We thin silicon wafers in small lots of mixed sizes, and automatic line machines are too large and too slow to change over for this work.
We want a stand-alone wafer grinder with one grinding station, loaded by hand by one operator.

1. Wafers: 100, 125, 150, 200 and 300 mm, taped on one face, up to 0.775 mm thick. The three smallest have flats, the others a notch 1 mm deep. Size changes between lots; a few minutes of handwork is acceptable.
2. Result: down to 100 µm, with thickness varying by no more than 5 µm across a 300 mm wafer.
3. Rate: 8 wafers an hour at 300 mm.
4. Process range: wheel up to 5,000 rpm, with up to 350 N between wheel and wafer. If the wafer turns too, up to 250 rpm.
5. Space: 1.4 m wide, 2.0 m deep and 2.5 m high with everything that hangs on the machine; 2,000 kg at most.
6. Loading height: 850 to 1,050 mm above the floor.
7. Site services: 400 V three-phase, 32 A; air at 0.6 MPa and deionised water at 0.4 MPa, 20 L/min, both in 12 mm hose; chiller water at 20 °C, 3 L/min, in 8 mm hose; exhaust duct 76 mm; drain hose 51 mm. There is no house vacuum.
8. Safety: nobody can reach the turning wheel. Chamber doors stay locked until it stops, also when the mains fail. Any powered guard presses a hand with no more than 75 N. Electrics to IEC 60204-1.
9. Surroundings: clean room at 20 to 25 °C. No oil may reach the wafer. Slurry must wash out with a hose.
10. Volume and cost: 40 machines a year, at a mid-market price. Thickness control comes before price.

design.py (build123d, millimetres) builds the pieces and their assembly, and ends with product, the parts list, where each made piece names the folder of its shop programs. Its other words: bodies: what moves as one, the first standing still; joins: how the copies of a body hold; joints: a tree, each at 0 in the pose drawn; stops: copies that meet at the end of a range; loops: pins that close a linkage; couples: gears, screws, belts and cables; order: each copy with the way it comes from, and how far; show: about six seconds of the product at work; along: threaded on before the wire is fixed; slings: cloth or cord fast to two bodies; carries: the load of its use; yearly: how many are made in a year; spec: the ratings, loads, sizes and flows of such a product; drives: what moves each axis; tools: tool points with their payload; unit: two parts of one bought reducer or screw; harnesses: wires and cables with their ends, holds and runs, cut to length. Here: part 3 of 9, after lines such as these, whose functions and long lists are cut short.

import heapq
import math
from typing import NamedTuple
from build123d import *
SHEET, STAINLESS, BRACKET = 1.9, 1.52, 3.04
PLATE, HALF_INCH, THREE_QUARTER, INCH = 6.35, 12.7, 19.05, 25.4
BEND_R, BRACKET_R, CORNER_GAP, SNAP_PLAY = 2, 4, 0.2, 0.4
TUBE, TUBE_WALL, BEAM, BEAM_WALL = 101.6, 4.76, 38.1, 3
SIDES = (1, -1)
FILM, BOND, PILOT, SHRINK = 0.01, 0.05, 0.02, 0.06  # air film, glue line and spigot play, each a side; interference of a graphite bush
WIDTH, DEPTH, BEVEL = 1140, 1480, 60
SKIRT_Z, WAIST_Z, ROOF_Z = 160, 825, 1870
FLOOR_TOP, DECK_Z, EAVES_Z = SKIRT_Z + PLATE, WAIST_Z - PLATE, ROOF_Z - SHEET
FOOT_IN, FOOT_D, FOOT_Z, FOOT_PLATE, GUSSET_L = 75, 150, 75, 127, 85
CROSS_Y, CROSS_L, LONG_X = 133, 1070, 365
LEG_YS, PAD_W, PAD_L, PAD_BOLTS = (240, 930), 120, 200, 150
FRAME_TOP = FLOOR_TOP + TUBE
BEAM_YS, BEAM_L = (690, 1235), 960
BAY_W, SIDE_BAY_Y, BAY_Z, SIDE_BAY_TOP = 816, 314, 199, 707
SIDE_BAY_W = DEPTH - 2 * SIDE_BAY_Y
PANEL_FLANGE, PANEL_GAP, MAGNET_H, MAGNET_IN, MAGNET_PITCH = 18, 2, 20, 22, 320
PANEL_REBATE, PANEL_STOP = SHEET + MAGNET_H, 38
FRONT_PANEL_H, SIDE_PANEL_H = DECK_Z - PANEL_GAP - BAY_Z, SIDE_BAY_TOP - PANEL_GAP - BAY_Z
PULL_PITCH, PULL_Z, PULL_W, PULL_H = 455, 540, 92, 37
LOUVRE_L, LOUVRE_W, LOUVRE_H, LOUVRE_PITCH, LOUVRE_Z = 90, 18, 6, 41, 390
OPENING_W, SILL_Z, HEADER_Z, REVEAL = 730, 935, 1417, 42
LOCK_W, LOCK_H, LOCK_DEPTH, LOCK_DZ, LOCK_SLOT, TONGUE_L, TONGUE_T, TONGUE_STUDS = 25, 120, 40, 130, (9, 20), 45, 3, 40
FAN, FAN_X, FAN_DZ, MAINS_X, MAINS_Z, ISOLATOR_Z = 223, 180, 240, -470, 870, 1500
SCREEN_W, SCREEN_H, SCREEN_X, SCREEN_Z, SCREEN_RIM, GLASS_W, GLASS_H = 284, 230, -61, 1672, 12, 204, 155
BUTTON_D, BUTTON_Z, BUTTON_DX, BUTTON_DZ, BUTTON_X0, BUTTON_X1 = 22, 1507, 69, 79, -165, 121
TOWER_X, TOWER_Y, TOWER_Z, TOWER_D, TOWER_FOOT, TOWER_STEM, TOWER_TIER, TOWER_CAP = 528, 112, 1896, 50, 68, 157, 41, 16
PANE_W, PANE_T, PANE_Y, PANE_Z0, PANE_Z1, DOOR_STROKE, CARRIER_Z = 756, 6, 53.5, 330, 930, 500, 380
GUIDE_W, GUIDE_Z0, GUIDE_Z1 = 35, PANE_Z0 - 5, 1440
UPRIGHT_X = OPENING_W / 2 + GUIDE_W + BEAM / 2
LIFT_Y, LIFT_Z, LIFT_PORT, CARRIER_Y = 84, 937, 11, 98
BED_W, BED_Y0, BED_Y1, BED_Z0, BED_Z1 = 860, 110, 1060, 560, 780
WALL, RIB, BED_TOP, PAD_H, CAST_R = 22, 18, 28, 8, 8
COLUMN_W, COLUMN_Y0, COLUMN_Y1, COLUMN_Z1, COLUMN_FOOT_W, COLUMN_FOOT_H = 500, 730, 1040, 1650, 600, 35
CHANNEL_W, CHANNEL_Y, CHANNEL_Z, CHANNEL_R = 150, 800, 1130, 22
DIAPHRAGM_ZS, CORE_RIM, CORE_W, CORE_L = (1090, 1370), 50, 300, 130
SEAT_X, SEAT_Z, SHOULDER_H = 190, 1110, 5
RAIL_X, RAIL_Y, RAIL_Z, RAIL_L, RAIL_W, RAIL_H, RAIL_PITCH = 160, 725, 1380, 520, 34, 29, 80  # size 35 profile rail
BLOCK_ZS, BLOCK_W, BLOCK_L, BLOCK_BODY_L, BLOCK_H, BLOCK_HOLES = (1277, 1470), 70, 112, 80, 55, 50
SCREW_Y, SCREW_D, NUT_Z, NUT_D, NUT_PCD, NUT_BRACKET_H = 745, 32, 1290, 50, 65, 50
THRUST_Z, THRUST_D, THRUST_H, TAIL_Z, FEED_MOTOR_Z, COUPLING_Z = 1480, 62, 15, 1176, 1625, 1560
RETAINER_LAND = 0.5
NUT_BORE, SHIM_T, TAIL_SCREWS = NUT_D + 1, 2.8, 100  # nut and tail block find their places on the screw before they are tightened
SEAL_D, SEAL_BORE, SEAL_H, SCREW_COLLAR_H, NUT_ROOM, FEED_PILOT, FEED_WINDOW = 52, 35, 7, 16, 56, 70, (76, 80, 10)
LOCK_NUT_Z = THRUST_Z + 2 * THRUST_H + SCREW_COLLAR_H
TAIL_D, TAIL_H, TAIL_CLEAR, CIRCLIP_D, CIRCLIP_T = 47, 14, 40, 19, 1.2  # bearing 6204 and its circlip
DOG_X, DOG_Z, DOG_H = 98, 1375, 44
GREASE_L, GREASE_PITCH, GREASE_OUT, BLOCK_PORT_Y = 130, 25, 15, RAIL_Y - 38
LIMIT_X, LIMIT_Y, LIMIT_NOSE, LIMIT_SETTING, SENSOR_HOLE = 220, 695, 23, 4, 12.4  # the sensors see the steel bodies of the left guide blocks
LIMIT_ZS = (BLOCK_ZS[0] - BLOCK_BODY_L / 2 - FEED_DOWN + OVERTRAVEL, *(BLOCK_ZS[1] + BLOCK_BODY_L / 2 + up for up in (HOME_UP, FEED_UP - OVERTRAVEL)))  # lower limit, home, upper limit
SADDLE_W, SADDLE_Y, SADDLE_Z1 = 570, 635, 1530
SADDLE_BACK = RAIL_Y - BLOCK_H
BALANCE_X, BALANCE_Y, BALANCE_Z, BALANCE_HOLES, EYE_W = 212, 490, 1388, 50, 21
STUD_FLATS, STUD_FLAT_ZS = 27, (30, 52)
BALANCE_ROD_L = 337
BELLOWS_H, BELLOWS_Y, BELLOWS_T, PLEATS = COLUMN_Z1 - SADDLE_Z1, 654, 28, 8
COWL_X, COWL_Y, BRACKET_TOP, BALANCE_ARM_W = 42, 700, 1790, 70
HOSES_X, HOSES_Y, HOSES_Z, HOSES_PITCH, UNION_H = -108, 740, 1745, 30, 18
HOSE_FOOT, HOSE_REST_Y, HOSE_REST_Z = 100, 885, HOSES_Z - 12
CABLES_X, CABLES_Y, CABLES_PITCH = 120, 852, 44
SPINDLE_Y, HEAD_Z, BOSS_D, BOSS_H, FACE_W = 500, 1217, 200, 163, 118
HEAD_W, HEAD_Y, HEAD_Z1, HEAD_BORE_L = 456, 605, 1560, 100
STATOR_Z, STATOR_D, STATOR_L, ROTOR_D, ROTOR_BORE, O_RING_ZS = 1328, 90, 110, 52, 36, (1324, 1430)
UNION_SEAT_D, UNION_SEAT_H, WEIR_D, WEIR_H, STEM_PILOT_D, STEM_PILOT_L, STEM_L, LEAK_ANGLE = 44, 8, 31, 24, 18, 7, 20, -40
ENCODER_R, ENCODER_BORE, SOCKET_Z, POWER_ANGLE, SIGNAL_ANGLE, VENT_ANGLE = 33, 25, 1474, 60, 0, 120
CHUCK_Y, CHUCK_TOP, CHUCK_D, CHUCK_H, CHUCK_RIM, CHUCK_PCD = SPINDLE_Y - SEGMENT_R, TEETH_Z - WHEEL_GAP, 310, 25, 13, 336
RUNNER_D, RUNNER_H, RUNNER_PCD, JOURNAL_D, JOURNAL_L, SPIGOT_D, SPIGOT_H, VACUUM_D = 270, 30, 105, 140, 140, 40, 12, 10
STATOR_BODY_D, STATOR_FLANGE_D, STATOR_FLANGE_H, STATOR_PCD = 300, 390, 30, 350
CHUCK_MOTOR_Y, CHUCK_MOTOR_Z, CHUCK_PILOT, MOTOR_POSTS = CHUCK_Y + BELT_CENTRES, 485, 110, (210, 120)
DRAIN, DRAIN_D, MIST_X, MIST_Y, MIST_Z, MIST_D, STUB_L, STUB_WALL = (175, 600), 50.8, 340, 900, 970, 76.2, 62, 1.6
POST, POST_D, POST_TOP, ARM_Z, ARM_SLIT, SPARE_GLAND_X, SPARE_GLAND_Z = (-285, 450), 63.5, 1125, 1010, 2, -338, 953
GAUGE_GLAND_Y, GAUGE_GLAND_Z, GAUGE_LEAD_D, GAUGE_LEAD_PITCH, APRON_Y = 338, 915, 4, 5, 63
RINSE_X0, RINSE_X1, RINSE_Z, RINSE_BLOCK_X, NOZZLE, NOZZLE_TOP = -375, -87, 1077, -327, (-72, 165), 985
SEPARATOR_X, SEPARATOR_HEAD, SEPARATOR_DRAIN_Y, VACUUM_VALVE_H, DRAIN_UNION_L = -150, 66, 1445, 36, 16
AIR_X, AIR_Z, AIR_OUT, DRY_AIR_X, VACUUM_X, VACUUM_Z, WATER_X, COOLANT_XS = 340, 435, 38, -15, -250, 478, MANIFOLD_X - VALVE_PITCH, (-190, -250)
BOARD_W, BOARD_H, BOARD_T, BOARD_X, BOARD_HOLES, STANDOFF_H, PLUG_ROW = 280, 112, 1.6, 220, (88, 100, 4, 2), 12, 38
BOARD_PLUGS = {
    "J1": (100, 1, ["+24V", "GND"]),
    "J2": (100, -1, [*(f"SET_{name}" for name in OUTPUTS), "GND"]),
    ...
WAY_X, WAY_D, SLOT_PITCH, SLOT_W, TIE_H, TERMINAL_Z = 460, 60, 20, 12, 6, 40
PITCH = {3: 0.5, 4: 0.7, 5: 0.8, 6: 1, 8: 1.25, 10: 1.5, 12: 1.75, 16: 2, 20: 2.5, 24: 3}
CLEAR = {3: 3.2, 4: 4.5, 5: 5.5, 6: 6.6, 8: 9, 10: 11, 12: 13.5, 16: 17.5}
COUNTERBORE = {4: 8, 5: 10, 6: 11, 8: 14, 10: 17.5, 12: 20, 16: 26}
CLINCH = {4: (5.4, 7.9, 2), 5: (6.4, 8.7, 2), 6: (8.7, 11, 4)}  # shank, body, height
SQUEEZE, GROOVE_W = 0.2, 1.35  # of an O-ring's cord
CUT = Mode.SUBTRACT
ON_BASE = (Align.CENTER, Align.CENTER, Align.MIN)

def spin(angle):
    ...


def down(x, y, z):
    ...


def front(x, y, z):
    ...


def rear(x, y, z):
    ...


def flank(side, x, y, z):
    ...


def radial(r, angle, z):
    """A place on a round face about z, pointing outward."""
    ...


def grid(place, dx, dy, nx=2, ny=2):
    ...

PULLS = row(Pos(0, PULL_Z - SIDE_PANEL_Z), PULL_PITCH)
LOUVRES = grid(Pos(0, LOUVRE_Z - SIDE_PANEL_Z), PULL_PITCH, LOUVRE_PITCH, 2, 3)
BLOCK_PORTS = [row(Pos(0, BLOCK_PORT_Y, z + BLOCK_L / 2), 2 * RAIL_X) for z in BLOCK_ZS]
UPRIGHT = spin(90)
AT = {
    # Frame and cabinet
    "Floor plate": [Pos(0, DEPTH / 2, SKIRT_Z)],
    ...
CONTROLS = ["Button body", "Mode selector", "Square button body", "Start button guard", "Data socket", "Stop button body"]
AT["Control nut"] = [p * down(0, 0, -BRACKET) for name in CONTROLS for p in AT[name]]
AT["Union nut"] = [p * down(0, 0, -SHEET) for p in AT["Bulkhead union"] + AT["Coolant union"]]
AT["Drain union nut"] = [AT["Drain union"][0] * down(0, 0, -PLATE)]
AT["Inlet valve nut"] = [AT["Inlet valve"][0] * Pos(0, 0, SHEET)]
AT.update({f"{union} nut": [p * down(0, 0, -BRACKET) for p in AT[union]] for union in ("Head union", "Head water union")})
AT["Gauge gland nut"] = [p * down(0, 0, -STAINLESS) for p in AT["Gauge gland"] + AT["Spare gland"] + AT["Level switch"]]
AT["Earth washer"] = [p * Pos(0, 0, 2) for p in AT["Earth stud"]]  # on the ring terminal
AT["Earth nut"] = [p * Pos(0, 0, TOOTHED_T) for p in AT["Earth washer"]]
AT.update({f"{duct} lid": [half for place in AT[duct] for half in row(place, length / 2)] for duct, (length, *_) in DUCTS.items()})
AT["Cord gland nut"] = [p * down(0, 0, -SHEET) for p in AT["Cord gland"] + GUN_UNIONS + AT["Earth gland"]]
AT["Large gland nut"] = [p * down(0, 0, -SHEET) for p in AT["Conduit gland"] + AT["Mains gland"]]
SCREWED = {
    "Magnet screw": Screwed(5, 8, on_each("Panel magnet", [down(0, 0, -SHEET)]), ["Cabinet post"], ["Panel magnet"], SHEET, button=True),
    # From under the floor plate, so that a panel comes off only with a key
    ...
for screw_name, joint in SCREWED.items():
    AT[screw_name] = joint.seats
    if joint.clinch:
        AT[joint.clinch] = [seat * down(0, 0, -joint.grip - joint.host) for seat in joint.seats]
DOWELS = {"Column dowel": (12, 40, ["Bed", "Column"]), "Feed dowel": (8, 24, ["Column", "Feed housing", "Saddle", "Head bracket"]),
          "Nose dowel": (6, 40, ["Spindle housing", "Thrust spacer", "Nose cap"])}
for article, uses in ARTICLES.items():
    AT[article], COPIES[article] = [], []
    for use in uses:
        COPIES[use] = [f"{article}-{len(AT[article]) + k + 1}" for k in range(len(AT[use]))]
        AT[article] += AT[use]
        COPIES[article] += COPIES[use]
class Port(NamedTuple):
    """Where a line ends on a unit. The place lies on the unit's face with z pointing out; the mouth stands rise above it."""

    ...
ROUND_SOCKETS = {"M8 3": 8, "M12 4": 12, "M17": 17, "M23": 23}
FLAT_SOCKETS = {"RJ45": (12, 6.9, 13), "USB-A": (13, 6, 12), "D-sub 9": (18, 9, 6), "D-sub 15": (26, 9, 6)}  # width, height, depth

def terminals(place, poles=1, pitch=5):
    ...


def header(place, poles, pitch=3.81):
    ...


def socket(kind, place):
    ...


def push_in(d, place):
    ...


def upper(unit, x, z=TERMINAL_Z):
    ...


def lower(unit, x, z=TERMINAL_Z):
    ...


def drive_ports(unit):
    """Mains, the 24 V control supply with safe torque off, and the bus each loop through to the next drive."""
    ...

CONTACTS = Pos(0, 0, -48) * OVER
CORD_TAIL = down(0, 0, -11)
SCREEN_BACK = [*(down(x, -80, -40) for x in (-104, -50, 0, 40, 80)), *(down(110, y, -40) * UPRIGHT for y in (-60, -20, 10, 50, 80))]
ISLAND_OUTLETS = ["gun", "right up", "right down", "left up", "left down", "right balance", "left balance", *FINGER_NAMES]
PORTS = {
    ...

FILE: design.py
    "Single pole breaker": {"line": terminals(upper("Single pole breaker", 0), 1, 18), "load": terminals(lower("Single pole breaker", 0), 1, 18)},
    "Contactor": {"line": terminals(upper("Contactor", 0), 3, 12), "coil": terminals(upper("Contactor", 0, 70), 4, 8), "load": terminals(lower("Contactor", 0), 3, 12), "tap": terminals(upper("Contactor", 0, 55), 3, 12)},
    "Mains filter": {"line": terminals(lower("Mains filter", 0), 3, 10), "pe": terminals(lower("Mains filter", -22)), "load": terminals(upper("Mains filter", 0), 3, 10)},
    "Earth bar": {str(k + 1): terminals(Pos(0, 20 * k - 90, 14), 1, 9) for k in range(10)},
    "Power supply": {"mains": terminals(lower("Power supply", 0), 3, 7), "pe": terminals(lower("Power supply", 20)), "bond": terminals(lower("Power supply", -20)),
                     **{f"{pole} {k + 1}": terminals(upper("Power supply", 20 * k - 20, z)) for k in range(3) for pole, z in (("plus", TERMINAL_Z), ("minus", 60))}},
    "Terminal strip": {"plus": terminals(lower("Terminal strip", 20)), "minus": terminals(lower("Terminal strip", 40)), **{str(k + 1): terminals(lower("Terminal strip", -20 * k), 2) for k in range(3)},
                       **{str(k + 4): terminals(upper("Terminal strip", 20 * k - 40), 2) for k in range(5)}},
    "Safety relay": {**{f"input {k}": header(upper("Safety relay", 70 - 20 * k), 4) for k in (1, 4, 5, 6)},
                     **{f"input {k}": header(upper("Safety relay", 70 - 20 * k) * UPRIGHT, 5) for k in (2, 3)},  # the fifth pole releases a guard lock
                     "standstill": header(lower("Safety relay", -30), 2), "supply": header(lower("Safety relay", 50), 2), "status": header(lower("Safety relay", -50), 3),
                     **{name: header(lower("Safety relay", 30 - 20 * k), 4) for k, name in enumerate(("contactor 1", "contactor 2", "drives"))}},
    "Buffer module": {"in": terminals(upper("Buffer module", -20), 2), "out": terminals(lower("Buffer module", -20), 2)},
    "Gauge amplifier": {"head 1": header(upper("Gauge amplifier", 20), 4), "head 2": header(upper("Gauge amplifier", 0), 4), "supply": header(upper("Gauge amplifier", -20), 2), "bus": socket("RJ45", lower("Gauge amplifier", 0))},
    "Controller": {"supply": header(upper("Controller", 60), 2), "vacuum": header(upper("Controller", 40), 2), "inlet": header(upper("Controller", 0), 2),
                   "screen": socket("RJ45", upper("Controller", 20)), "pendant": header(upper("Controller", -40), 12),
                   "safety": header(lower("Controller", 60), 3), "gauge": socket("RJ45", lower("Controller", 40)), "drives": socket("RJ45", lower("Controller", -60))},
    "Input output module": {"upper": header(upper("Input output module", 0) * UPRIGHT, 10), "lower": header(lower("Input output module", 0) * UPRIGHT, 10)},
    "Spindle inverter": {**drive_ports("Spindle inverter"), "motor": terminals(lower("Spindle inverter", -30, 60), 4, 10), "encoder": socket("D-sub 15", lower("Spindle inverter", 30, 110)),
                         "chopper": terminals(upper("Spindle inverter", -40, 50), 2, 7), "standstill": header(upper("Spindle inverter", 40, 50), 2)},
    "Braking resistor": {"element": terminals(upper("Braking resistor", 0, 20), 2, 10)},
    "Servo drive": {**drive_ports("Servo drive"), "motor": header(lower("Servo drive", 0, 44), 6, 5.08), "encoder": socket("D-sub 9", lower("Servo drive", 0, 66))},
    "Interface board": {ref: Port("board", Pos(x, side * PLUG_ROW, BOARD_T), rise=9) for ref, (x, side, _) in BOARD_PLUGS.items()},
    **{motor: {"power": socket("M17", front(0, -frame / 2, 110)), "encoder": socket("M17", front(0, 6 - frame / 2, 150))} for motor, frame in (("Feed motor", 80), ("Chuck motor", 130))},
    "Power socket": {"plug": socket("M23", rear(0, 13, 16)), "pins": Port("solder", down(0, 0, -8), 4)},
    "Signal socket": {"plug": socket("M17", rear(0, 11, 14)), "pins": Port("solder", down(-2, 2, -8), 1.4), "thermistor": Port("solder", down(2, -2, -8), 1.4)},
    "Spindle stator": {"leads": Port("lead", spin(POWER_ANGLE + 15) * Pos(35, 0, STATOR_L + 20)), "thermistor": Port("lead", spin(SIGNAL_ANGLE + 15) * Pos(37, 0, STATOR_L + 20))},
    "Encoder head": {"lead": Port("lead", flank(1, 13, 0, -12))},
    "Touch panel": {"supply": header(flank(-1, SCREEN_W / 2 - SCREEN_RIM, -30, -26), 2), "network": socket("RJ45", flank(-1, SCREEN_W / 2 - SCREEN_RIM, -85, -26)),
                    "reader": header(flank(-1, SCREEN_W / 2 - SCREEN_RIM, -57, -26), 4), "data": socket("USB-A", front(68, SCREEN_RIM - SCREEN_H / 2, -26)),
                    **{str(k + 1): header(place, 4) for k, place in enumerate(SCREEN_BACK)}},
    **{control: {"contacts": terminals(CONTACTS, 4, 3.5)} for control in CONTROLS if control != "Data socket"},
    "Data socket": {"lead": Port("lead", CONTACTS)},
    "Limit sensor": {"lead": Port("lead", down(0, 0, -16))},
    "Door sensor": {"lead": Port("lead", down(0, 0, -16))},
    "Guard lock": {"lead": Port("lead", rear(0, LOCK_H / 2, -10))},
    "Level switch": {"lead": Port("lead", Pos(0, 0, 20))},
    "Chamber lamp": {"lead": Port("lead", flank(1, 250, 0, 12))},
    "Filter fan": {"supply": Port("lead", flank(1, FAN / 2, 60, -40))},
    "Tower body": {"lead": Port("lead", down(0, 0, 99 - TOWER_STEM))},
    **{cord: {"tail": Port("lead", CORD_TAIL)} for cord in ("Pendant cord", "Reader cord")},
    **{entry: {"site": Port("open", down(0, 0, 60))} for entry in ("Mains gland", "Earth gland")},
    "Earth stud": {"ring": Port("ring M5", flank(-1, 0, 0, 1) * UPRIGHT)},
    "Gauge head": {"lead": Port("lead", down(-32, 0, -22)), "air": push_in(4, down(-48, 0, -22))},
    "Filter regulator": {"in": push_in(12, flank(-1, 65, 25, AIR_OUT)), "out": push_in(12, flank(1, 65, 25, AIR_OUT)), "branch": push_in(8, rear(34, 47.5, AIR_OUT))},
    "Air dryer": {"in": push_in(12, flank(-1, 35, -88, AIR_OUT)), "out": push_in(12, flank(1, 35, -88, AIR_OUT))},
    "Air receiver": {"in": push_in(12, Pos(DRY_AIR_X, 0, 178)), **{name: push_in(d, Pos(x, 0, 178)) for name, d, x in (("table", 6, 190), ("spindle", 8, -190), ("switch", 6, -70))}},
    "Valve island": {**{name: push_in(4 if "finger" in name else 6, rear(20 * k - 80, 45, 30)) for k, name in enumerate(ISLAND_OUTLETS)}, "in": push_in(8, front(74, -45, AIR_OUT)),
                     "ejector": push_in(8, flank(1, 100, -20, 16)), "release": push_in(6, flank(1, 100, 20, 36)), "coils": socket("D-sub 9", flank(-1, 100, 0, 28))},
    "Vacuum ejector": {"air": push_in(8, flank(-1, 80, 0, 16)), "vacuum": push_in(8, rear(60, 21, 30))},
    "Water separator": {"vacuum": push_in(8, flank(-1, 50, SEPARATOR_HEAD, 30)), "switch": push_in(6, rear(-40, SEPARATOR_HEAD + 20, 24)), "drain": push_in(8, Pos(0, -74, 98))},
    "Vacuum valve": {"chuck": push_in(8, flank(1, 40, 0, 18)), "release": push_in(6, flank(-1, 40, 0, 18)), "flush": push_in(8, rear(10, 20, 22)), "lead": Port("lead", rear(-30, 52, 18))},
    "Inlet valve": {"out": push_in(12, front(0, -20, -32)), "lead": Port("lead", front(35, -15, -32))},
    "Pressure switch": {"air": push_in(6, front(0, -15, 24)), "plug": socket("M8 3", rear(0, 15, 24))},
    "Flow switch": {"lower": Port("fitting", front(0, -40, 22)), "upper": Port("fitting", rear(0, 40, 22)), "plug": socket("M12 4", rear(0, 30, 70))},
    "Water valve": {"lead": Port("lead", front(-6, -35, 36))},
    "Leak sensor": {"lead": Port("lead", Pos(0, 0, 14))},
    "Balance cylinder": {"air": push_in(6, rear(0, 32, 22))},
    "Lift cylinder": {"up": push_in(6, rear(0, 13, LIFT_PORT)), "down": push_in(6, rear(0, 13, DOOR_STROKE + 48 + LIFT_PORT))},
    **{elbow: {"hose": Port("fitting", rear(0, 24, 12))} for elbow in ("Spindle elbow", "Table elbow")},
    "Wheel union": {"hose": Port("fitting", Pos(0, 0, 78)), "drain": push_in(6, radial(25, LEAK_ANGLE, UNION_SEAT_H + 4))},
    "Chuck union": {"hose": Port("fitting", Pos(0, 0, 98))},
    **{union: {"inner": Port("fitting", CORD_TAIL)} for union in ("Bulkhead union", "Coolant union", "Air gun union", "Water gun union")},
    "Drain union": {"inner": Port("fitting", down(0, 0, -DRAIN_UNION_L))},
    **{fitting: {"hose": push_in(d, Pos())} for fitting, d in (("Grease fitting", 4), ("Leak fitting", 6), ("Outlet fitting", 8), ("Nozzle fitting", 8), ("Inlet fitting", 12), ("Wheel water fitting", 12))},
    "Head union": {"loop": Port("fitting", Pos(0, 0, UNION_H)), "fixed": Port("fitting", CORD_TAIL)},
    "Head water union": {"loop": Port("fitting", Pos(0, 0, 22)), "fixed": Port("fitting", CORD_TAIL)},
    "Rinse union": {"hose": Port("fitting", Pos(0, 0, 16))},
}


class Cable(NamedTuple):
    """A cable or hose as it is sold. A single wire has its size for a kind and no diameter."""

    kind: str
    d: float = 0


MAINS_CABLE, SPINDLE_CABLE, SPINDLE_SIGNALS = Cable("4x4 cable", 11.4), Cable("4x2.5 screened robot cable", 10.1), Cable("10x0.14 screened robot cable", 6)
SERVO_CABLE, BRAKED_CABLE, ENCODER_CABLE = Cable("4x0.75 screened cable", 6.9), Cable("6x0.75 screened cable", 8.1), Cable("6x0.14 screened robot cable", 5)
LOAD_CABLE, SENSOR_CABLE, SAFETY_CABLE, LOCK_CABLE = Cable("2x0.5 cable", 5), Cable("3x0.25 cable", 4.3), Cable("4x0.25 cable", 4.8), Cable("5x0.25 cable", 5.2)
SIGNAL_CABLE, PENDANT_CABLE, ISLAND_CABLE = Cable("4x0.14 screened cable", GAUGE_LEAD_D), Cable("12x0.14 cable", 5.8), Cable("9x0.25 cable", 6.6)
PATCH_CABLE, USB_CABLE, GREASE_TUBE = Cable("Cat6 patch cable", 4.5), Cable("USB cable", 4), Cable("white PA hose 4x2.5", 4)
HOSES = {d: Cable(f"PU hose {d}x{inside}", d) for d, inside in ((4, 2.5), (6, 4), (8, 5.5), (12, 8))}
WIRES = {size: Cable(f"{size} mm2") for size in (0.14, 0.25, 0.75, 1.5, 2.5, 4, 6, 10)}


# ---------------------------------------------------------------- features

def block(x0, x1, y0, y1, z0, z1, mode=Mode.ADD):
    with Locations(((x0 + x1) / 2, (y0 + y1) / 2, (z0 + z1) / 2)):
        Box(abs(x1 - x0), abs(y1 - y0), abs(z1 - z0), mode=mode)


def slab(w, h, z0, z1, r=0, at=(0, 0), mode=Mode.ADD):
    """A rectangle with corners of radius r, extruded from z0 to z1."""
    with BuildPart() as feature:
        with BuildSketch(Plane.XY.offset(z0)), Locations(at):
            RectangleRounded(w, h, r) if r else Rectangle(w, h)
        extrude(amount=z1 - z0)
    add(feature.part, mode=mode)


def disc(d, z0, z1, at=(0, 0), mode=Mode.ADD):
    with Locations((*at, min(z0, z1))):
        Cylinder(d / 2, abs(z1 - z0), align=ON_BASE, mode=mode)


def bore(d, z0, z1, at=(0, 0)):
    disc(d, z0, z1, at, CUT)


def rod(d, start, end, mode=Mode.ADD):
    way = Vector(end) - Vector(start)
    with Locations(Plane(start, z_dir=way)):
        Cylinder(d / 2, way.length, align=ON_BASE, mode=mode)


def outline(points, r=0):
    with BuildSketch() as sketch:
        Polygon(*points, align=None)
        if r:
            fillet(sketch.vertices(), r)
    return sketch.sketch


def prism(sketch, start, end, plane=Plane.XY, mode=Mode.ADD):
    extrude(plane.offset(start) * sketch, amount=end - start, dir=plane.z_dir, mode=mode)


def turned(profile, mode=Mode.ADD):
    """A closed profile of (radius, z), revolved about z."""
    revolve(Plane.XZ * outline(profile), Axis.Z, mode=mode)


def ring(outer, inner, z0, z1, mode=Mode.ADD):
    turned([(inner / 2, z0), (outer / 2, z0), (outer / 2, z1), (inner / 2, z1)], mode)


def hexagon(flats, z0, z1, mode=Mode.ADD):
    with BuildSketch() as sketch:
        RegularPolygon(flats / 2, 6, major_radius=False)
    prism(sketch.sketch, z0, z1, mode=mode)


def bend_radius(t):
    return BRACKET_R if t > SHEET else BEND_R


def folded(path, t=SHEET):
    """The section of a folded sheet. path runs along one face, and the metal lies to its left."""
    face = [Vector(*p) for p in path]
    ways = [(b - a).normalized() for a, b in zip(face, face[1:])]
    left = [Vector(-way.Y, way.X) for way in ways]
    other = [face[0] + left[0] * t, *(p + (a + b) * (t / (1 + a.dot(b))) for p, a, b in zip(face[1:], left, left[1:])), face[-1] + left[-1] * t]
    with BuildSketch() as sketch:
        Polygon(*face, *reversed(other), align=None)
        for k in range(1, len(face) - 1):
            outside, inside = (face[k], other[k]) if ways[k - 1].cross(ways[k]).Z > 0 else (other[k], face[k])
            fillet(sketch.vertices().sort_by_distance(inside)[0], bend_radius(t))
            fillet(sketch.vertices().sort_by_distance(outside)[0], bend_radius(t) + t)
    return sketch.sketch


def tray(w, h, depth, t=SHEET, sides="LRBT"):
    """A panel with its face on z = 0 and flanges toward -z on the left, right, bottom and top, relieved at the corners."""
    zone = bend_radius(t) + t
    for plane, across, along, (plus, minus), (first, last) in ((Plane.XZ, w, h, "RL", "TB"), (Plane.YZ, h, w, "TB", "LR")):
        if plus in sides or minus in sides:
            path = [(across / 2, -depth)] * (plus in sides) + [(across / 2, 0), (-across / 2, 0)] + [(-across / 2, -depth)] * (minus in sides)
            prism(folded(path, t), zone * (first in sides) - along / 2, along / 2 - zone * (last in sides), plane)
    if len(sides) == 4:
        with GridLocations(w - t, 0, 2, 1):
            slab(t, h - 2 * (t + CORNER_GAP), -depth, -zone)
        with GridLocations(0, h - t, 1, 2):
            slab(w - 2 * (t + CORNER_GAP), t, -depth, -zone)


def plan_plate(t):
    """The bevelled plan of the machine."""
    with BuildSketch() as sketch:
        Rectangle(WIDTH, DEPTH)
        chamfer(sketch.vertices(), BEVEL)
        fillet(sketch.vertices(), BEND_R + SHEET)
    prism(sketch.sketch, 0, t)


def in_machine(piece, *places):
    """Lets features of a piece be given in the machine's frame, or at places in it."""
    return Locations(*[AT[piece][0].inverse() * place for place in places or [Pos()]])


def tapped(d, depth, pitch=None, top=0):
    """A thread going down from z = top, with the core hole beyond it."""
    pitch = pitch or PITCH[d]
    bore(d, top, top - depth)
    bore(d - pitch, top - depth, top - depth - math.ceil(2 * pitch))


def thread_relief(d, pitch, z, way):
    """Lets an outside thread run out at z; way is the side of z on which the groove lies."""
    ring(d + 2, d - 1.5 * pitch, z, z + way * 2 * pitch, CUT)


def o_ring_groove(hole, cord, z):
    """Round a spigot, for a ring that seals in this hole."""
    ring(hole + 1, hole - 2 * (1 - SQUEEZE) * cord, z - GROOVE_W * cord / 2, z + GROOVE_W * cord / 2, CUT)


def o_ring_seat(inner, z, way=-1, at=(0, 0)):
    """A recess round a hole, for a ring of 1.5 cord that seals on a face."""
    bore(inner + 3, z, z + way * (1 - SQUEEZE) * 1.5, at)


def sealed_spigot():
    """Centres a piece of the work spindle in a runner's bore, from z = 0 upward."""
    with BuildPart() as spigot:
        turned([(0, 0), (SPIGOT_D / 2 - PILOT, 0), (SPIGOT_D / 2 - PILOT, SPIGOT_H - 1), (SPIGOT_D / 2 - 1, SPIGOT_H), (0, SPIGOT_H)])
        o_ring_groove(SPIGOT_D, 2, 7)
    return spigot.part


def union_socket():
    """Pilot and thread M16 x 1.5 for the rotor of a rotary union, from z = 0 downward."""
    tapped(16, STEM_L + 4, 1.5)
    bore(STEM_PILOT_D, -STEM_PILOT_L, 0)


def rim_edges(part, d):
    """The circular edges of this diameter about z."""
    return [edge for edge in part.edges().filter_by(GeomType.CIRCLE) if abs(2 * edge.radius - d) < 0.2 and math.hypot(edge.arc_center.X, edge.arc_center.Y) < 0.1]


def thread_depth(joint):
    return math.ceil(joint.length - joint.grip + 1.5 * PITCH[joint.d])


def seats_on(piece, joint, shape):
    """The seats of a screwed joint that fall on any copy of a piece, in the piece's own frame."""
    box, found = shape.bounding_box(optimal=False), {}
    for place in AT[piece]:
        for seat in joint.seats:
            own = place.inverse() * seat
            ends = zip(own.position, (own * Pos(0, 0, -joint.length)).position)
            if all(min(pair) <= high + 1 and max(pair) >= low - 1 for pair, low, high in zip(ends, box.min, box.max)):
                found.setdefault(tuple(round(v + 0.003, 1) for v in own.position), own)
    return list(found.values())

def screw_holes(piece, part):
    """The clearance holes, counterbores, threads and clinch holes that the screwed joints ask of a piece."""
    for joint in SCREWED.values():
        if piece in joint.through + joint.into:
            with Locations(*seats_on(piece, joint, part.part)):
                if piece in joint.through:
                    bore(CLEAR[joint.d], 0, -joint.grip)
                    if joint.sunk:
                        bore(COUNTERBORE[joint.d], 0, joint.sunk)
                if piece in joint.into and joint.clinch:
                    bore(CLINCH[joint.d][0], -joint.grip, -joint.grip - joint.host - CORNER_GAP)
                elif piece in joint.into:
                    tapped(joint.d, thread_depth(joint), top=-joint.grip)


def dowel_holes(piece):
    for name, (d, length, located) in DOWELS.items():
        if piece in located:
            with in_machine(piece, *AT[name]):
                bore(d, -2, length + 2)


def ports(piece, places, d):
    """Round holes through a sheet, under the parts that stand at these places."""
    with in_machine(piece, *places):
        bore(d, -PLATE, PLATE)


def sockets(piece):
    """The terminals, sockets and push-in ports of a bought unit."""
    for port in PORTS[piece].values():
        with Locations(port.place):
            if port.by == "ferrule":
                with GridLocations(port.size, 0, port.poles, 1):
                    slab(min(0.7 * port.size, 7), min(0.7 * port.size, 7), -6, 0, mode=CUT)
            elif port.by.startswith("pluggable"):
                slab(port.poles * port.size + 1, 2 * port.size, -7, 0, mode=CUT)
            elif port.by in FLAT_SOCKETS:
                w, h, depth = FLAT_SOCKETS[port.by]
                slab(w, h, -depth, 0, mode=CUT)
            elif port.by in ROUND_SOCKETS:
                disc(port.size, 0, port.rise)
                ring(port.size - 2, port.size - 4, 3, port.rise, CUT)
            elif port.rise:
                disc(port.size + 5, 0, port.rise)
                bore(port.size * 2 / 3, 2, port.rise)


def biarcs(stations):
    """A curve through (point, direction) stations, with two tangent arcs from each to the next."""
    stations, arcs = [(Vector(p), Vector(way).normalized()) for p, way in stations], []
    for (a, out), (b, into) in zip(stations, stations[1:]):
        chord, lean = b - a, (b - a).dot(out + into)
        reach = chord.dot(chord) / (lean + math.sqrt(lean**2 + 2 * (1 - out.dot(into)) * chord.dot(chord)))
        near, far = a + out * reach, b - into * reach
        arcs += [Edge.make_tangent_arc(a, out, (near + far) / 2), Edge.make_tangent_arc((near + far) / 2, far - near, b)]
    return arcs


def swept(stations, d, before, after, inner=0):
    """A round cord or tube through stations, with straight ends."""
    arcs = biarcs(stations)
    first, heading, last, leaving = arcs[0] @ 0, arcs[0] % 0, arcs[-1] @ 1, arcs[-1] % 1
    with BuildPart() as cord:
        with BuildLine() as path:
            Line(first - heading * before, first)
            add(arcs)
            Line(last, last + leaving * after)
        with BuildSketch(Plane(first - heading * before, z_dir=heading)):
            Circle(d / 2)
            if inner:
                Circle(inner / 2, mode=CUT)
        sweep(path=path.wire())
    return cord.part


def coil(spine, radius, turns, steps=2, phase=0):
    """The stations of a coil wound round a hanging line, given by points in front of a wall."""
    line, stations = Edge.make_spline([Vector(p) for p in spine]), []
    for k in range(turns * steps + 1):
        along, angle = line % (k / turns / steps), math.tau * k / steps + math.radians(phase)
        across = along.cross(Vector(0, 0, 1)).normalized()
        out = across * math.cos(angle) + along.cross(across) * math.sin(angle)
        stations.append((line @ (k / turns / steps) + out * radius, along.cross(out) * (math.tau * radius) + along * (line.length / turns)))
    return stations


# ---------------------------------------------------------------- frame and cabinet

def make_floor_plate():
    with BuildPart() as p:
        plan_plate(PLATE)
        ports("Floor plate", [Pos(*DRAIN, SKIRT_Z)], DRAIN_D + 15)
        ports("Floor plate", AT["Drain union"], BUTTON_D + 0.4)
        screw_holes("Floor plate", p)
    return p.part


def make_foot_plate():
    with BuildPart() as p:
        prism(outline([(BEVEL, 0), (FOOT_PLATE, 0), (FOOT_PLATE, FOOT_PLATE), (0, FOOT_PLATE), (0, BEVEL)]), 0, INCH)
        bore(16, 0, INCH, (FOOT_IN, FOOT_IN))  # M16 for the levelling mount
    return p.part


def make_foot_gusset():
    with BuildPart() as p:
        prism(outline([(0, 0), (HALF_INCH, 0), (GUSSET_L, SKIRT_Z - FOOT_Z), (0, SKIRT_Z - FOOT_Z)]), 0, THREE_QUARTER)
    return p.part


def make_foot_web():
    with BuildPart() as p:
        block(0, FOOT_PLATE - THREE_QUARTER, 0, SKIRT_Z - FOOT_Z, 0, HALF_INCH)
    return p.part


def square_tube(piece, size, wall_t, length):
    with BuildPart() as p:
        with BuildSketch():
            RectangleRounded(size, size, 2 * wall_t)
            RectangleRounded(size - 2 * wall_t, size - 2 * wall_t, wall_t, mode=CUT)
        extrude(amount=length)
        screw_holes(piece, p)
    return p.part


def make_cross_tube():
    return square_tube("Cross tube", TUBE, TUBE_WALL, CROSS_L)


def make_long_tube():
    return square_tube("Long tube", TUBE, TUBE_WALL, DEPTH - 2 * CROSS_Y - TUBE)


def make_leg():
    return square_tube("Leg", TUBE, TUBE_WALL, BED_Z0 - THREE_QUARTER - FRAME_TOP)


def make_deck_beam():
    return square_tube("Deck beam", BEAM, BEAM_WALL, BEAM_L)


def make_leg_pad():
    with BuildPart() as p:
        slab(PAD_W, PAD_L, 0, THREE_QUARTER, 10)
        bore(20, 0, THREE_QUARTER)  # vents the leg
        screw_holes("Leg pad", p)
    return p.part


def make_door_upright():
    with BuildPart() as p:
        slab(BEAM, THREE_QUARTER, 0, GUIDE_Z1 - FLOOR_TOP)
        with Locations(front(0, 0, CARRIER_Z + DOOR_STROKE - FLOOR_TOP)):
            bore(12, -HALF_INCH, HALF_INCH)  # M12 x 1 for the door sensor
        screw_holes("Door upright", p)
    return p.part


def make_cabinet_post():
    """Bevelled corner with a rebate for the lift-off panel on each side."""
    face, height = (WIDTH - BAY_W) / 2, DECK_Z - FLOOR_TOP
    with BuildPart() as p:
        prism(folded([(PANEL_REBATE, SIDE_BAY_Y + PANEL_STOP), (PANEL_REBATE, SIDE_BAY_Y), (0, SIDE_BAY_Y), (0, BEVEL), (BEVEL, 0),
                      (face, 0), (face, PANEL_REBATE), (face + PANEL_STOP, PANEL_REBATE)]), -height / 2, height / 2)
        screw_holes("Cabinet post", p)
    return p.part


def make_post_cap():
    corner, end = BEVEL + SHEET * math.tan(math.radians(22.5)), SIDE_BAY_Y - 14
    with BuildPart() as p:
        prism(outline([(corner, SHEET), (115, SHEET), (115, 90), (70, end), (SHEET, end), (SHEET, corner)], 4), -PLATE / 2, PLATE / 2)
        screw_holes("Post cap", p)
    return p.part


def panel(piece, w, h, depth, sides="LRBT", t=SHEET):
    with BuildPart() as p:
        tray(w, h, depth, t, sides)
        screw_holes(piece, p)
    return p.part


def make_end_rail():
    return panel("End rail", BAY_W, BAY_Z - FLOOR_TOP, PANEL_FLANGE, "LRT")


def make_side_rail():
    return panel("Side rail", SIDE_BAY_W, BAY_Z - FLOOR_TOP, PANEL_FLANGE, "LRT")


def make_waist_rail():
    return panel("Waist rail", SIDE_BAY_W, DECK_Z - SIDE_BAY_TOP, PANEL_FLANGE, "B")


def make_utility_rail():
    """Takes the unions for air, water and the chiller's two lines."""
    with BuildPart() as p:
        tray(BAY_W, DECK_Z - SIDE_BAY_TOP, PANEL_FLANGE, sides="B")
        ports("Utility rail", AT["Bulkhead union"] + AT["Inlet valve"] + AT["Coolant union"], BUTTON_D + 0.4)
    return p.part


def make_front_panel():
    return panel("Front panel", BAY_W - 2 * PANEL_GAP, FRONT_PANEL_H, PANEL_FLANGE)


def louvre_form():
    with BuildPart() as p:
        prism(outline([(-LOUVRE_W / 2, 0), (LOUVRE_W / 2, 0), (-LOUVRE_W / 2, LOUVRE_H)]), -LOUVRE_L / 2, LOUVRE_L / 2, Plane.YZ)
        prism(outline([(-LOUVRE_L / 2, 0), (LOUVRE_L / 2, 0), (0, LOUVRE_L / 2)]), -LOUVRE_W, LOUVRE_W, Plane.XZ, Mode.INTERSECT)
    return p.part


def vented_panel(piece, w):
    form = louvre_form()
    with BuildPart() as p:
        tray(w - 2 * PANEL_GAP, SIDE_PANEL_H, PANEL_FLANGE)
        with Locations(*PULLS):
            slab(PULL_W + SNAP_PLAY, PULL_H + SNAP_PLAY, -SHEET, 0, mode=CUT)
        for z, mode in ((0, Mode.ADD), (-SHEET, CUT)):
            with Locations((0, 0, z)), Locations(*LOUVRES):
                add(form, mode=mode)
        screw_holes(piece, p)
    return p.part


def make_louvred_panel():
    return vented_panel("Louvred panel", SIDE_BAY_W)


def make_rear_panel():
    return vented_panel("Rear panel", BAY_W)


def make_deck():
    """Closes the cabinet. Spindle, column and gauge post pass through without touching it."""
    with BuildPart() as p:
        plan_plate(PLATE)
        with in_machine("Deck", Pos(0, 0, DECK_Z)):
            bore(STATOR_FLANGE_D + 10, 0, PLATE, (0, CHUCK_Y))
            slab(70, 70, 0, PLATE, 8, (STATOR_FLANGE_D / 2, CHUCK_Y), CUT)
            slab(COLUMN_FOOT_W + 10, COLUMN_Y1 - COLUMN_Y0 + 12, 0, PLATE, 8, (0, (COLUMN_Y0 + COLUMN_Y1) / 2), CUT)
            slab(2 * UPRIGHT_X + BEAM + 14, CARRIER_Y + 3 - REVEAL, 0, PLATE, 4, (0, (CARRIER_Y + 3 + REVEAL) / 2), CUT)
            bore(POST_D + 6, 0, PLATE, POST)
            bore(DRAIN_D + 15, 0, PLATE, DRAIN)
            bore(16, 0, PLATE, NOZZLE)  # M16 x 1.5
        ports("Deck", AT["Deck grommet"], WAY_D)
        screw_holes("Deck", p)
    return p.part


def make_mount_pad():
    with BuildPart() as p:
        turned([(0, 0), (FOOT_D / 2 - 3, 0), (FOOT_D / 2, 3), (FOOT_D / 2, 28), (FOOT_D / 2 - 5, 33), (58, 36), (52, 50), (40, 56), (0, 56)])
        bore(16, 36, 56)
    return p.part


def make_mount_stud():
    with BuildPart() as p:
        disc(16, 36, 130)
        slab(10, 10, 130, 142)
    return p.part


def make_panel_magnet():
    with BuildPart() as p:
        disc(20, 0, MAGNET_H)
        screw_holes("Panel magnet", p)
    return p.part


def snap_body(w, h, depth):
    """A box that is pushed through a panel, with a barb on its top and bottom."""
    slab(w, h, -depth, 0)
    for s in SIDES:
        prism(outline([(s * h / 2, -SHEET), (s * (h / 2 + 0.7), -SHEET), (s * h / 2, -SHEET - 5)]), -10, 10, Plane.YZ)


def make_recessed_pull():
    with BuildPart() as p:
        snap_body(PULL_W, PULL_H, 17)
        slab(PULL_W + 10, PULL_H + 10, 0, 2, 4)
        slab(PULL_W - 3, PULL_H - 3, -15.5, 0, mode=CUT)
        slab(PULL_W - 8, PULL_H - 13, 0, 2, 3, (0, -4), CUT)
    return p.part


# ---------------------------------------------------------------- bed, column and feed

def bed_casting(stock=0):
    """Ribbed iron casting, open below, with pads for legs, work spindle, column and gauge post. stock is left on the faces to be machined."""
    top, rib_x, tie_y, sole = BED_Z1 - PAD_H, COLUMN_W / 2 - WALL / 2, COLUMN_Y0 + WALL / 2, BED_Z0 - stock
    under, length, middle, column = top - BED_TOP, BED_Y1 - BED_Y0, (BED_Y0 + BED_Y1) / 2, (0, (COLUMN_Y0 + COLUMN_Y1) / 2)
    with BuildPart() as cells:
        with BuildSketch(Plane.XY.offset(sole)) as plan:
            with Locations((0, middle)):
                Rectangle(BED_W - 2 * WALL, length - 2 * WALL)
                with GridLocations(2 * rib_x, 0, 2, 1):
                    Rectangle(RIB, length, mode=CUT)
            with Locations((0, CHUCK_Y), (0, tie_y)):
                Rectangle(BED_W, RIB, mode=CUT)
            with Locations((0, (CHUCK_Y + tie_y) / 2)), GridLocations(MOTOR_POSTS[0], 0, 2, 1):
                Rectangle(RIB, tie_y - CHUCK_Y, mode=CUT)
            with Locations((0, CHUCK_Y)):
                Circle(STATOR_FLANGE_D / 2 - 7, mode=CUT)
            fillet(plan.vertices(), CAST_R + 4)
        extrude(amount=under - sole)
        fillet(cells.edges().group_by(Axis.Z)[-1], CAST_R)
    with BuildPart() as p:
        with in_machine("Bed"):
            slab(BED_W, length, sole, top, 35, (0, middle))
        fillet(p.edges().group_by(Axis.Z)[-1], CAST_R)
        with in_machine("Bed"):
            add(cells.part, mode=CUT)
            for s in SIDES:
                for y in LEG_YS:
                    block(s * rib_x, s * (BED_W / 2 - CAST_R), y - PAD_L / 2, y + PAD_L / 2, sole, BED_Z0 + 30)
            with Locations(*grid(Pos(0, CHUCK_MOTOR_Y), *MOTOR_POSTS)):
                disc(36, sole, BED_Z0 + 45)
            disc(STATOR_FLANGE_D, top, BED_Z1 + stock, (0, CHUCK_Y))
            slab(COLUMN_FOOT_W, COLUMN_Y1 - COLUMN_Y0, top, BED_Z1 + stock, 10, column)
            slab(COLUMN_W - 2 * CORE_RIM, COLUMN_Y1 - COLUMN_Y0 - 2 * CORE_RIM, under, BED_Z1 + stock, 40, column, CUT)
            disc(POST_D + 12, top, BED_Z1 + stock, POST)
            bore(STATOR_BODY_D + 20, sole, under, (0, CHUCK_Y))
            bore(STATOR_BODY_D - 2 * stock, under, BED_Z1 + stock, (0, CHUCK_Y))
            bore(DRAIN_D + 40, under, top, DRAIN)
            bore(36, under - CAST_R, top, NOZZLE)
            for s in SIDES:
                for y in (490, 660):
                    rod(90, (s * BED_W / 2, y, 655), (s * (rib_x - RIB / 2), y, 655), CUT)  # core and sling holes
    return p.part


def make_bed():
    casting = bed_casting()
    with BuildPart() as p:
        add(casting)
        with in_machine("Bed", *AT["Gauge post"]):
            bore(24, 0, -PAD_H - BED_TOP)  # M24
        dowel_holes("Bed")
        screw_holes("Bed", p)
    return p.part


def column_casting(stock=0):
    """Iron box with two diaphragms, rail seats with a datum shoulder, and a channel for the ball screw."""
    depth, middle, sole, top = COLUMN_Y1 - COLUMN_Y0, (0, (COLUMN_Y0 + COLUMN_Y1) / 2), BED_Z1 - stock, COLUMN_Z1 + stock
    storeys = list(zip((BED_Z1 - 2 * CAST_R, *(z + RIB for z in DIAPHRAGM_ZS)), (*DIAPHRAGM_ZS, COLUMN_Z1 - BED_TOP)))
    with BuildPart() as rooms:
        for z0, z1 in storeys:
            slab(COLUMN_W - 2 * WALL, depth - 2 * WALL, z0, z1, at=middle)
        block(-CHANNEL_W / 2 - WALL, CHANNEL_W / 2 + WALL, COLUMN_Y0, CHANNEL_Y + 32, storeys[0][1], top, CUT)
        fillet(rooms.edges().filter_by(Axis.Z), CAST_R + 4)
        fillet([edge for face in rooms.faces().filter_by(Plane.XY) for edge in face.edges()], CAST_R)
    with BuildPart() as p:
        with in_machine("Column"):
            slab(COLUMN_W, depth, sole, top, 4, middle)
            slab(COLUMN_FOOT_W, depth, sole, BED_Z1 + COLUMN_FOOT_H, 10, middle)
            add(rooms.part, mode=CUT)
            for z0, z1 in storeys:
                rod(150, (0, COLUMN_Y1 - WALL, (z0 + z1) / 2), (0, COLUMN_Y1, (z0 + z1) / 2), CUT)
            for s in SIDES:
                slab(40, 110, COLUMN_Z1 - 38, COLUMN_Z1, 12, (s * BALANCE_X, COLUMN_Y0 + 85))  # bosses under the balance arms
            slab(CORE_W, CORE_L, sole, top, 40, (0, COLUMN_Y1 - CORE_RIM - CORE_L / 2), CUT)
            rod(70, (-COLUMN_W / 2, middle[1], 1520), (COLUMN_W / 2, middle[1], 1520), CUT)  # for a lifting bar
            block(-SEAT_X, SEAT_X, RAIL_Y - stock, COLUMN_Y0, SEAT_Z, top)
            block(RAIL_X + RAIL_W / 2 - stock, SEAT_X, RAIL_Y - SHOULDER_H - stock, RAIL_Y, SEAT_Z, top)
        with in_machine("Column", front(0, CHANNEL_Y, COLUMN_Z1)):
            slab(CHANNEL_W - 2 * stock, 2 * (COLUMN_Z1 - CHANNEL_Z - stock), stock, CHANNEL_Y - RAIL_Y + stock, CHANNEL_R, mode=CUT)
    return p.part


def make_column():
    casting = column_casting()
    with BuildPart() as p:
        add(casting)
        dowel_holes("Column")
        screw_holes("Column", p)
    return p.part


def rail_section(play=0.0):
    half = [(RAIL_W / 2, 0), (RAIL_W / 2, 9), (RAIL_W / 2 - 4, 13), (RAIL_W / 2 - 4, 18), (RAIL_W / 2, 22), (RAIL_W / 2, RAIL_H - 3), (RAIL_W / 2 - 3, RAIL_H + play)]
    return outline([(x + play, z) for x, z in half] + [(-x - play, z) for x, z in reversed(half)])


def make_guide_rail():
    with BuildPart() as p:
        prism(rail_section(), -RAIL_L / 2, RAIL_L / 2, Plane.XZ)
        screw_holes("Guide rail", p)
    return p.part


def make_guide_block():
    with BuildPart() as p:
        slab(BLOCK_W, BLOCK_BODY_L, 7.5, BLOCK_H)
        slab(BLOCK_W - 2, BLOCK_L, 8, BLOCK_H - 8)  # end caps with wipers
        prism(rail_section(0.05), -BLOCK_L, BLOCK_L, Plane.XZ, CUT)
        ports("Guide block", BLOCK_PORTS[0], 6)
        screw_holes("Guide block", p)
    return p.part


def make_ball_screw():
    seat, end = THRUST_Z - TAIL_Z, COUPLING_Z + 25 - TAIL_Z
    with BuildPart() as p:
        disc(20, -4, end)
        chamfer(p.edges().filter_by(GeomType.CIRCLE), 1)
        ring(21, CIRCLIP_D, -CIRCLIP_T - 0.1, 0, CUT)  # groove to DIN 471
        disc(20.01, 0, TAIL_H)  # k5
        disc(SCREW_D, TAIL_H, seat)
        disc(25, seat, LOCK_NUT_Z + 16 - TAIL_Z)
    return p.part


def make_ball_nut():
    with BuildPart() as p:
        ring(80, SCREW_D + 0.1, -12, 0)
        ring(NUT_D - 2 * PILOT, SCREW_D + 0.1, 0, 78)
        ports("Ball nut", AT["Grease fitting"], 6)
        screw_holes("Ball nut", p)
    return p.part


def make_grease_nipple():
    with BuildPart() as p:
        turned([(0, -5), (3, -5), (3, 4), (2.2, 6), (3.25, 8), (2.2, 10), (0, 10)])
        hexagon(7, 0, 3)
    return p.part


def make_grease_block():
    """Brings the nipples of the ball nut and the lower guide blocks up to the saddle's top edge."""
    with BuildPart() as p:
        slab(GREASE_L, INCH, 0, INCH)
        with in_machine("Grease block", *AT["Grease nipple"][2:]):
            bore(6, 0, -INCH)  # M6
        screw_holes("Grease block", p)
    return p.part


def make_nut_bracket():
    with BuildPart() as p:
        block(-44, 44, SADDLE_BACK - SCREW_Y, 44, 0, NUT_BRACKET_H)
        chamfer(p.edges().filter_by(Axis.Z).group_by(Axis.Y)[-1], 15)
        bore(NUT_BORE, 0, NUT_BRACKET_H)
        screw_holes("Nut bracket", p)
    return p.part


def feed_window():
    with BuildSketch(Plane(front(0, 0, LOCK_NUT_Z - 2 - THRUST_Z + FEED_WINDOW[1] / 2))) as sketch:
        RectangleRounded(*FEED_WINDOW)
    return sketch.sketch


def make_feed_housing():
    """Holds the thrust bearings, their seal and the motor in line; the window gives access to lock nut and coupling."""
    height, sill = FEED_MOTOR_Z - THRUST_Z, LOCK_NUT_Z - 2 - THRUST_Z
    with BuildPart() as p:
        block(-70, 70, -45, CHANNEL_Y - SCREW_Y, 0, height)
        bore(SEAL_D, 0, height)
        bore(NUT_ROOM, sill, height)  # takes the lock nut's socket, 45 across
        bore(THRUST_D, 0, 2 * THRUST_H)
        bore(FEED_PILOT, height - 4, height)  # pilot of an 80 frame servo
        extrude(feed_window(), amount=45, mode=CUT)
        dowel_holes("Feed housing")
        screw_holes("Feed housing", p)
    return p.part


def make_screw_collar():
    """Passes the lock nut's force to the bearings; the seal runs on it."""
    with BuildPart() as p:
        ring(SEAL_BORE, 25 + 2 * PILOT, 0, SCREW_COLLAR_H)
        chamfer(rim_edges(p, SEAL_BORE), 1)
    return p.part


def make_screw_seal():
    with BuildPart() as p:
        turned([(SEAL_BORE / 2 - 0.3, 2), (SEAL_BORE / 2 + 3, 1), (SEAL_BORE / 2 + 3, 5), (SEAL_D / 2 - 2, 5), (SEAL_D / 2 - 2, 0), (SEAL_D / 2 + 0.1, 0), (SEAL_D / 2 + 0.1, SEAL_H), (SEAL_BORE / 2 + 1, SEAL_H)])
    return p.part


def make_bearing_retainer():
    with BuildPart() as p:
        ring(88, 50, RETAINER_LAND, 12)
        ring(THRUST_D - 0.5, 50, 0, RETAINER_LAND)  # nips the outer rings, however deep their pocket comes out
        chamfer(rim_edges(p, 88), 0.5)
        screw_holes("Bearing retainer", p)
    return p.part


def make_tail_block():
    back = CHANNEL_Y - SCREW_Y
    with BuildPart() as p:
        prism(outline([(-34, -34), (34, -34), (34, back - 25), (62, back - 25), (62, back - SHIM_T), (-62, back - SHIM_T), (-62, back - 25), (-34, back - 25)], 7), -8, TAIL_H)
        bore(TAIL_D, -1, TAIL_H)  # the 6204 floats
        bore(TAIL_CLEAR, -8, 0)
        screw_holes("Tail block", p)
    return p.part


def make_tail_shim(t=SHIM_T):
    """Ground at assembly until the screw lies parallel to the rails"""
    with BuildPart() as p:
        slab(124, 22, 0, t, 2)
        with GridLocations(TAIL_SCREWS, 0, 2, 1):
            bore(CLEAR[8], 0, t)
    return p.part


def make_tail_circlip():
    with BuildPart() as p:
        disc(CIRCLIP_D + 4.2, 0, CIRCLIP_T, (0, 0.5))
        slab(10, 5, 0, CIRCLIP_T, 1.5, (0, -11))  # lugs
        bore(CIRCLIP_D, 0, CIRCLIP_T)
        slab(1.5, 8, 0, CIRCLIP_T, at=(0, -11), mode=CUT)
        with GridLocations(5.6, 0, 2, 1):
            bore(2, 0, CIRCLIP_T, (0, -11.4))
    return p.part


def plain_ring(outer, inner, height):
    with BuildPart() as p:
        ring(outer, inner, 0, height)
    return p.part


def seated_ring(outer, inner, height):
    """Its bore is chamfered to clear the root radius of the shoulder on which it stands."""
    with BuildPart() as p:
        ring(outer, inner, 0, height)
        chamfer(rim_edges(p, inner), 1)
    return p.part


def lock_nut(d, outer, height):
    with BuildPart() as p:
        ring(outer, d, 0, height)
        with PolarLocations(outer / 2, 4):
            slab(4, 5, 0, height, mode=CUT)
    return p.part


def make_feed_coupling():
    with BuildPart() as p:
        ring(45, 20, 0, 27)
        ring(45, 19, 27, 55)
        ring(45, 34, 22, 33, CUT)
        ring(44, 30, 26, 29)  # disc pack
    return p.part


def servo_case(piece, frame, length, flange, pilot, pcd):
    with BuildPart() as p:
        slab(frame, frame, 0, length - 30, 6)
        with PolarLocations(pcd / 2 + 6, 4, 45):
            slab(28, 40, flange, length, mode=CUT)
        disc(frame - 8, length - 30, length)  # encoder cover
        disc(pilot - 2 * PILOT, -3, 0)
        sockets(piece)
        bore(19.1, -3, 40)
        screw_holes(piece, p)
    return p.part


def make_feed_motor():
    return servo_case("Feed motor", 80, 165, 8, FEED_PILOT, 90)


def make_feed_motor_shaft():
    with BuildPart() as p:
        disc(19, -35, 40)
    return p.part


def make_saddle():
    """Iron plate with a datum shoulder for the right-hand guide blocks."""
    back, height = SADDLE_BACK - SADDLE_Y, SADDLE_Z1 - HEAD_Z
    with BuildPart() as p:
        block(-SADDLE_W / 2, SADDLE_W / 2, 0, back, 0, height)
        block(RAIL_X + BLOCK_W / 2, SADDLE_W / 2, back, back + SHOULDER_H, 0, height)
        with Locations((0, back / 2, height)):
            tapped(12, 24)  # for an eye bolt
        dowel_holes("Saddle")
        screw_holes("Saddle", p)
    return p.part


def make_stop_block():
    with BuildPart() as p:
        slab(28, DOG_H, 0, 38)
        screw_holes("Stop block", p)
    return p.part


def make_limit_bracket():
    with BuildPart() as p:
        prism(folded([(BRACKET, LIMIT_Y - COLUMN_Y0 - 16), (BRACKET, 0), (-26, 0)], BRACKET), -20, LIMIT_ZS[-1] - LIMIT_ZS[0] + 20)
        for z in LIMIT_ZS:
            with BuildSketch(Plane.YZ), Locations((LIMIT_Y - COLUMN_Y0, z - LIMIT_ZS[0])):
                SlotCenterToCenter(LIMIT_SETTING, SENSOR_HOLE, rotation=90)  # sets the switching point
            extrude(amount=BRACKET, mode=CUT)
        screw_holes("Limit bracket", p)
    return p.part


def make_sensor(nose):
    with BuildPart() as p:
        disc(12, -16, nose)
        hexagon(17, -4, 0)
    return p.part


def make_balance_arm():
    with BuildPart() as p:
        block(-BALANCE_ARM_W / 2, BALANCE_ARM_W / 2, -38, COLUMN_Y0 + 145 - BALANCE_Y, 0, INCH)
        bore(30, 0, INCH)
        screw_holes("Balance arm", p)
    return p.part


def make_balance_cylinder():
    with BuildPart() as p:
        slab(64, 64, 0, 166, 6)
        bore(50, 14, 154)
        bore(16.1, 0, 14)
        sockets("Balance cylinder")
        rod(4, (0, 27, 22), (0, 40, 22), CUT)
        rod(4, (0, 29, 22), (0, 22, 13), CUT)  # opens at the end cap, under the piston's lowest place
        rod(4, (0, 0, 152), (0, 40, 152), CUT)  # breather
        screw_holes("Balance cylinder", p)
    return p.part


def make_balance_rod():
    with BuildPart() as p:
        disc(16, 0, BALANCE_ROD_L)
        disc(49.9, BALANCE_ROD_L, BALANCE_ROD_L + 15)
    return p.part


def make_rod_eye():
    with BuildPart() as p:
        rod(42, (0, -7.5, 0), (0, 7.5, 0))
        rod(24, (0, -EYE_W / 2, 0), (0, EYE_W / 2, 0))
        turned([(0, 14), (7, 14), (11, 26), (11, 56), (0, 56)])
        hexagon(24, 56, 64)
        rod(16, (0, -EYE_W, 0), (0, EYE_W, 0), CUT)
        bore(16, 32, 64)
    return p.part


def make_balance_stud():
    length = HEAD_Y - BALANCE_Y - EYE_W / 2
    with BuildPart() as p:
        turned([(0, -24), (7, -24), (8, -23), (8, 0), (15, 0), (15, length - 6), (11, length), (8 - PILOT, length), (8 - PILOT, length + EYE_W),
                (8, length + EYE_W), (8, length + EYE_W + 12), (7, length + EYE_W + 13), (0, length + EYE_W + 13)])
        for z in (0, length + EYE_W):
            thread_relief(16, 2, z, -1)
        with GridLocations(STUD_FLATS + 10, 0, 2, 1):
            slab(10, 30, *STUD_FLAT_ZS, mode=CUT)  # spanner flats
    return p.part


def make_bellows_bracket():
    with BuildPart() as p:
        prism(folded([(0, -36), (0, 0), (BELLOWS_Y - BELLOWS_T / 2 - COLUMN_Y0, 0)], STAINLESS), 2 - SADDLE_W / 2, SADDLE_W / 2 - 2, Plane.YZ)
        screw_holes("Bellows bracket", p)
    return p.part


def make_hose_bracket():
    """Holds the fixed ends of the head's four hoses; they are tied down on its rear lip"""
    end, lip = HOSE_REST_Y + 15 - HOSES_Y, HOSE_REST_Z - BRACKET - COLUMN_Z1
    with BuildPart() as p:
        prism(folded([(0, BRACKET_TOP - COLUMN_Z1), (0, 0), (HOSE_FOOT, 0), (HOSE_FOOT, lip), (end, lip)], BRACKET), HOSES_X + COWL_X, -HOSES_X - COWL_X, Plane.YZ)
        ports("Hose bracket", AT["Head union"], 14.4)
        ports("Hose bracket", AT["Head water union"], 22.4)
        screw_holes("Hose bracket", p)
    return p.part


def make_cable_bracket():
    """Holds the fixed ends of the spindle's two cables"""
    with BuildPart() as p:
        prism(folded([(0, BRACKET_TOP - COLUMN_Z1), (0, 0), (45, 0)], BRACKET), -CABLES_PITCH, CABLES_PITCH, Plane.YZ)
        ports("Cable bracket", AT["Bracket gland nut"], 16.4)
        screw_holes("Cable bracket", p)
    return p.part
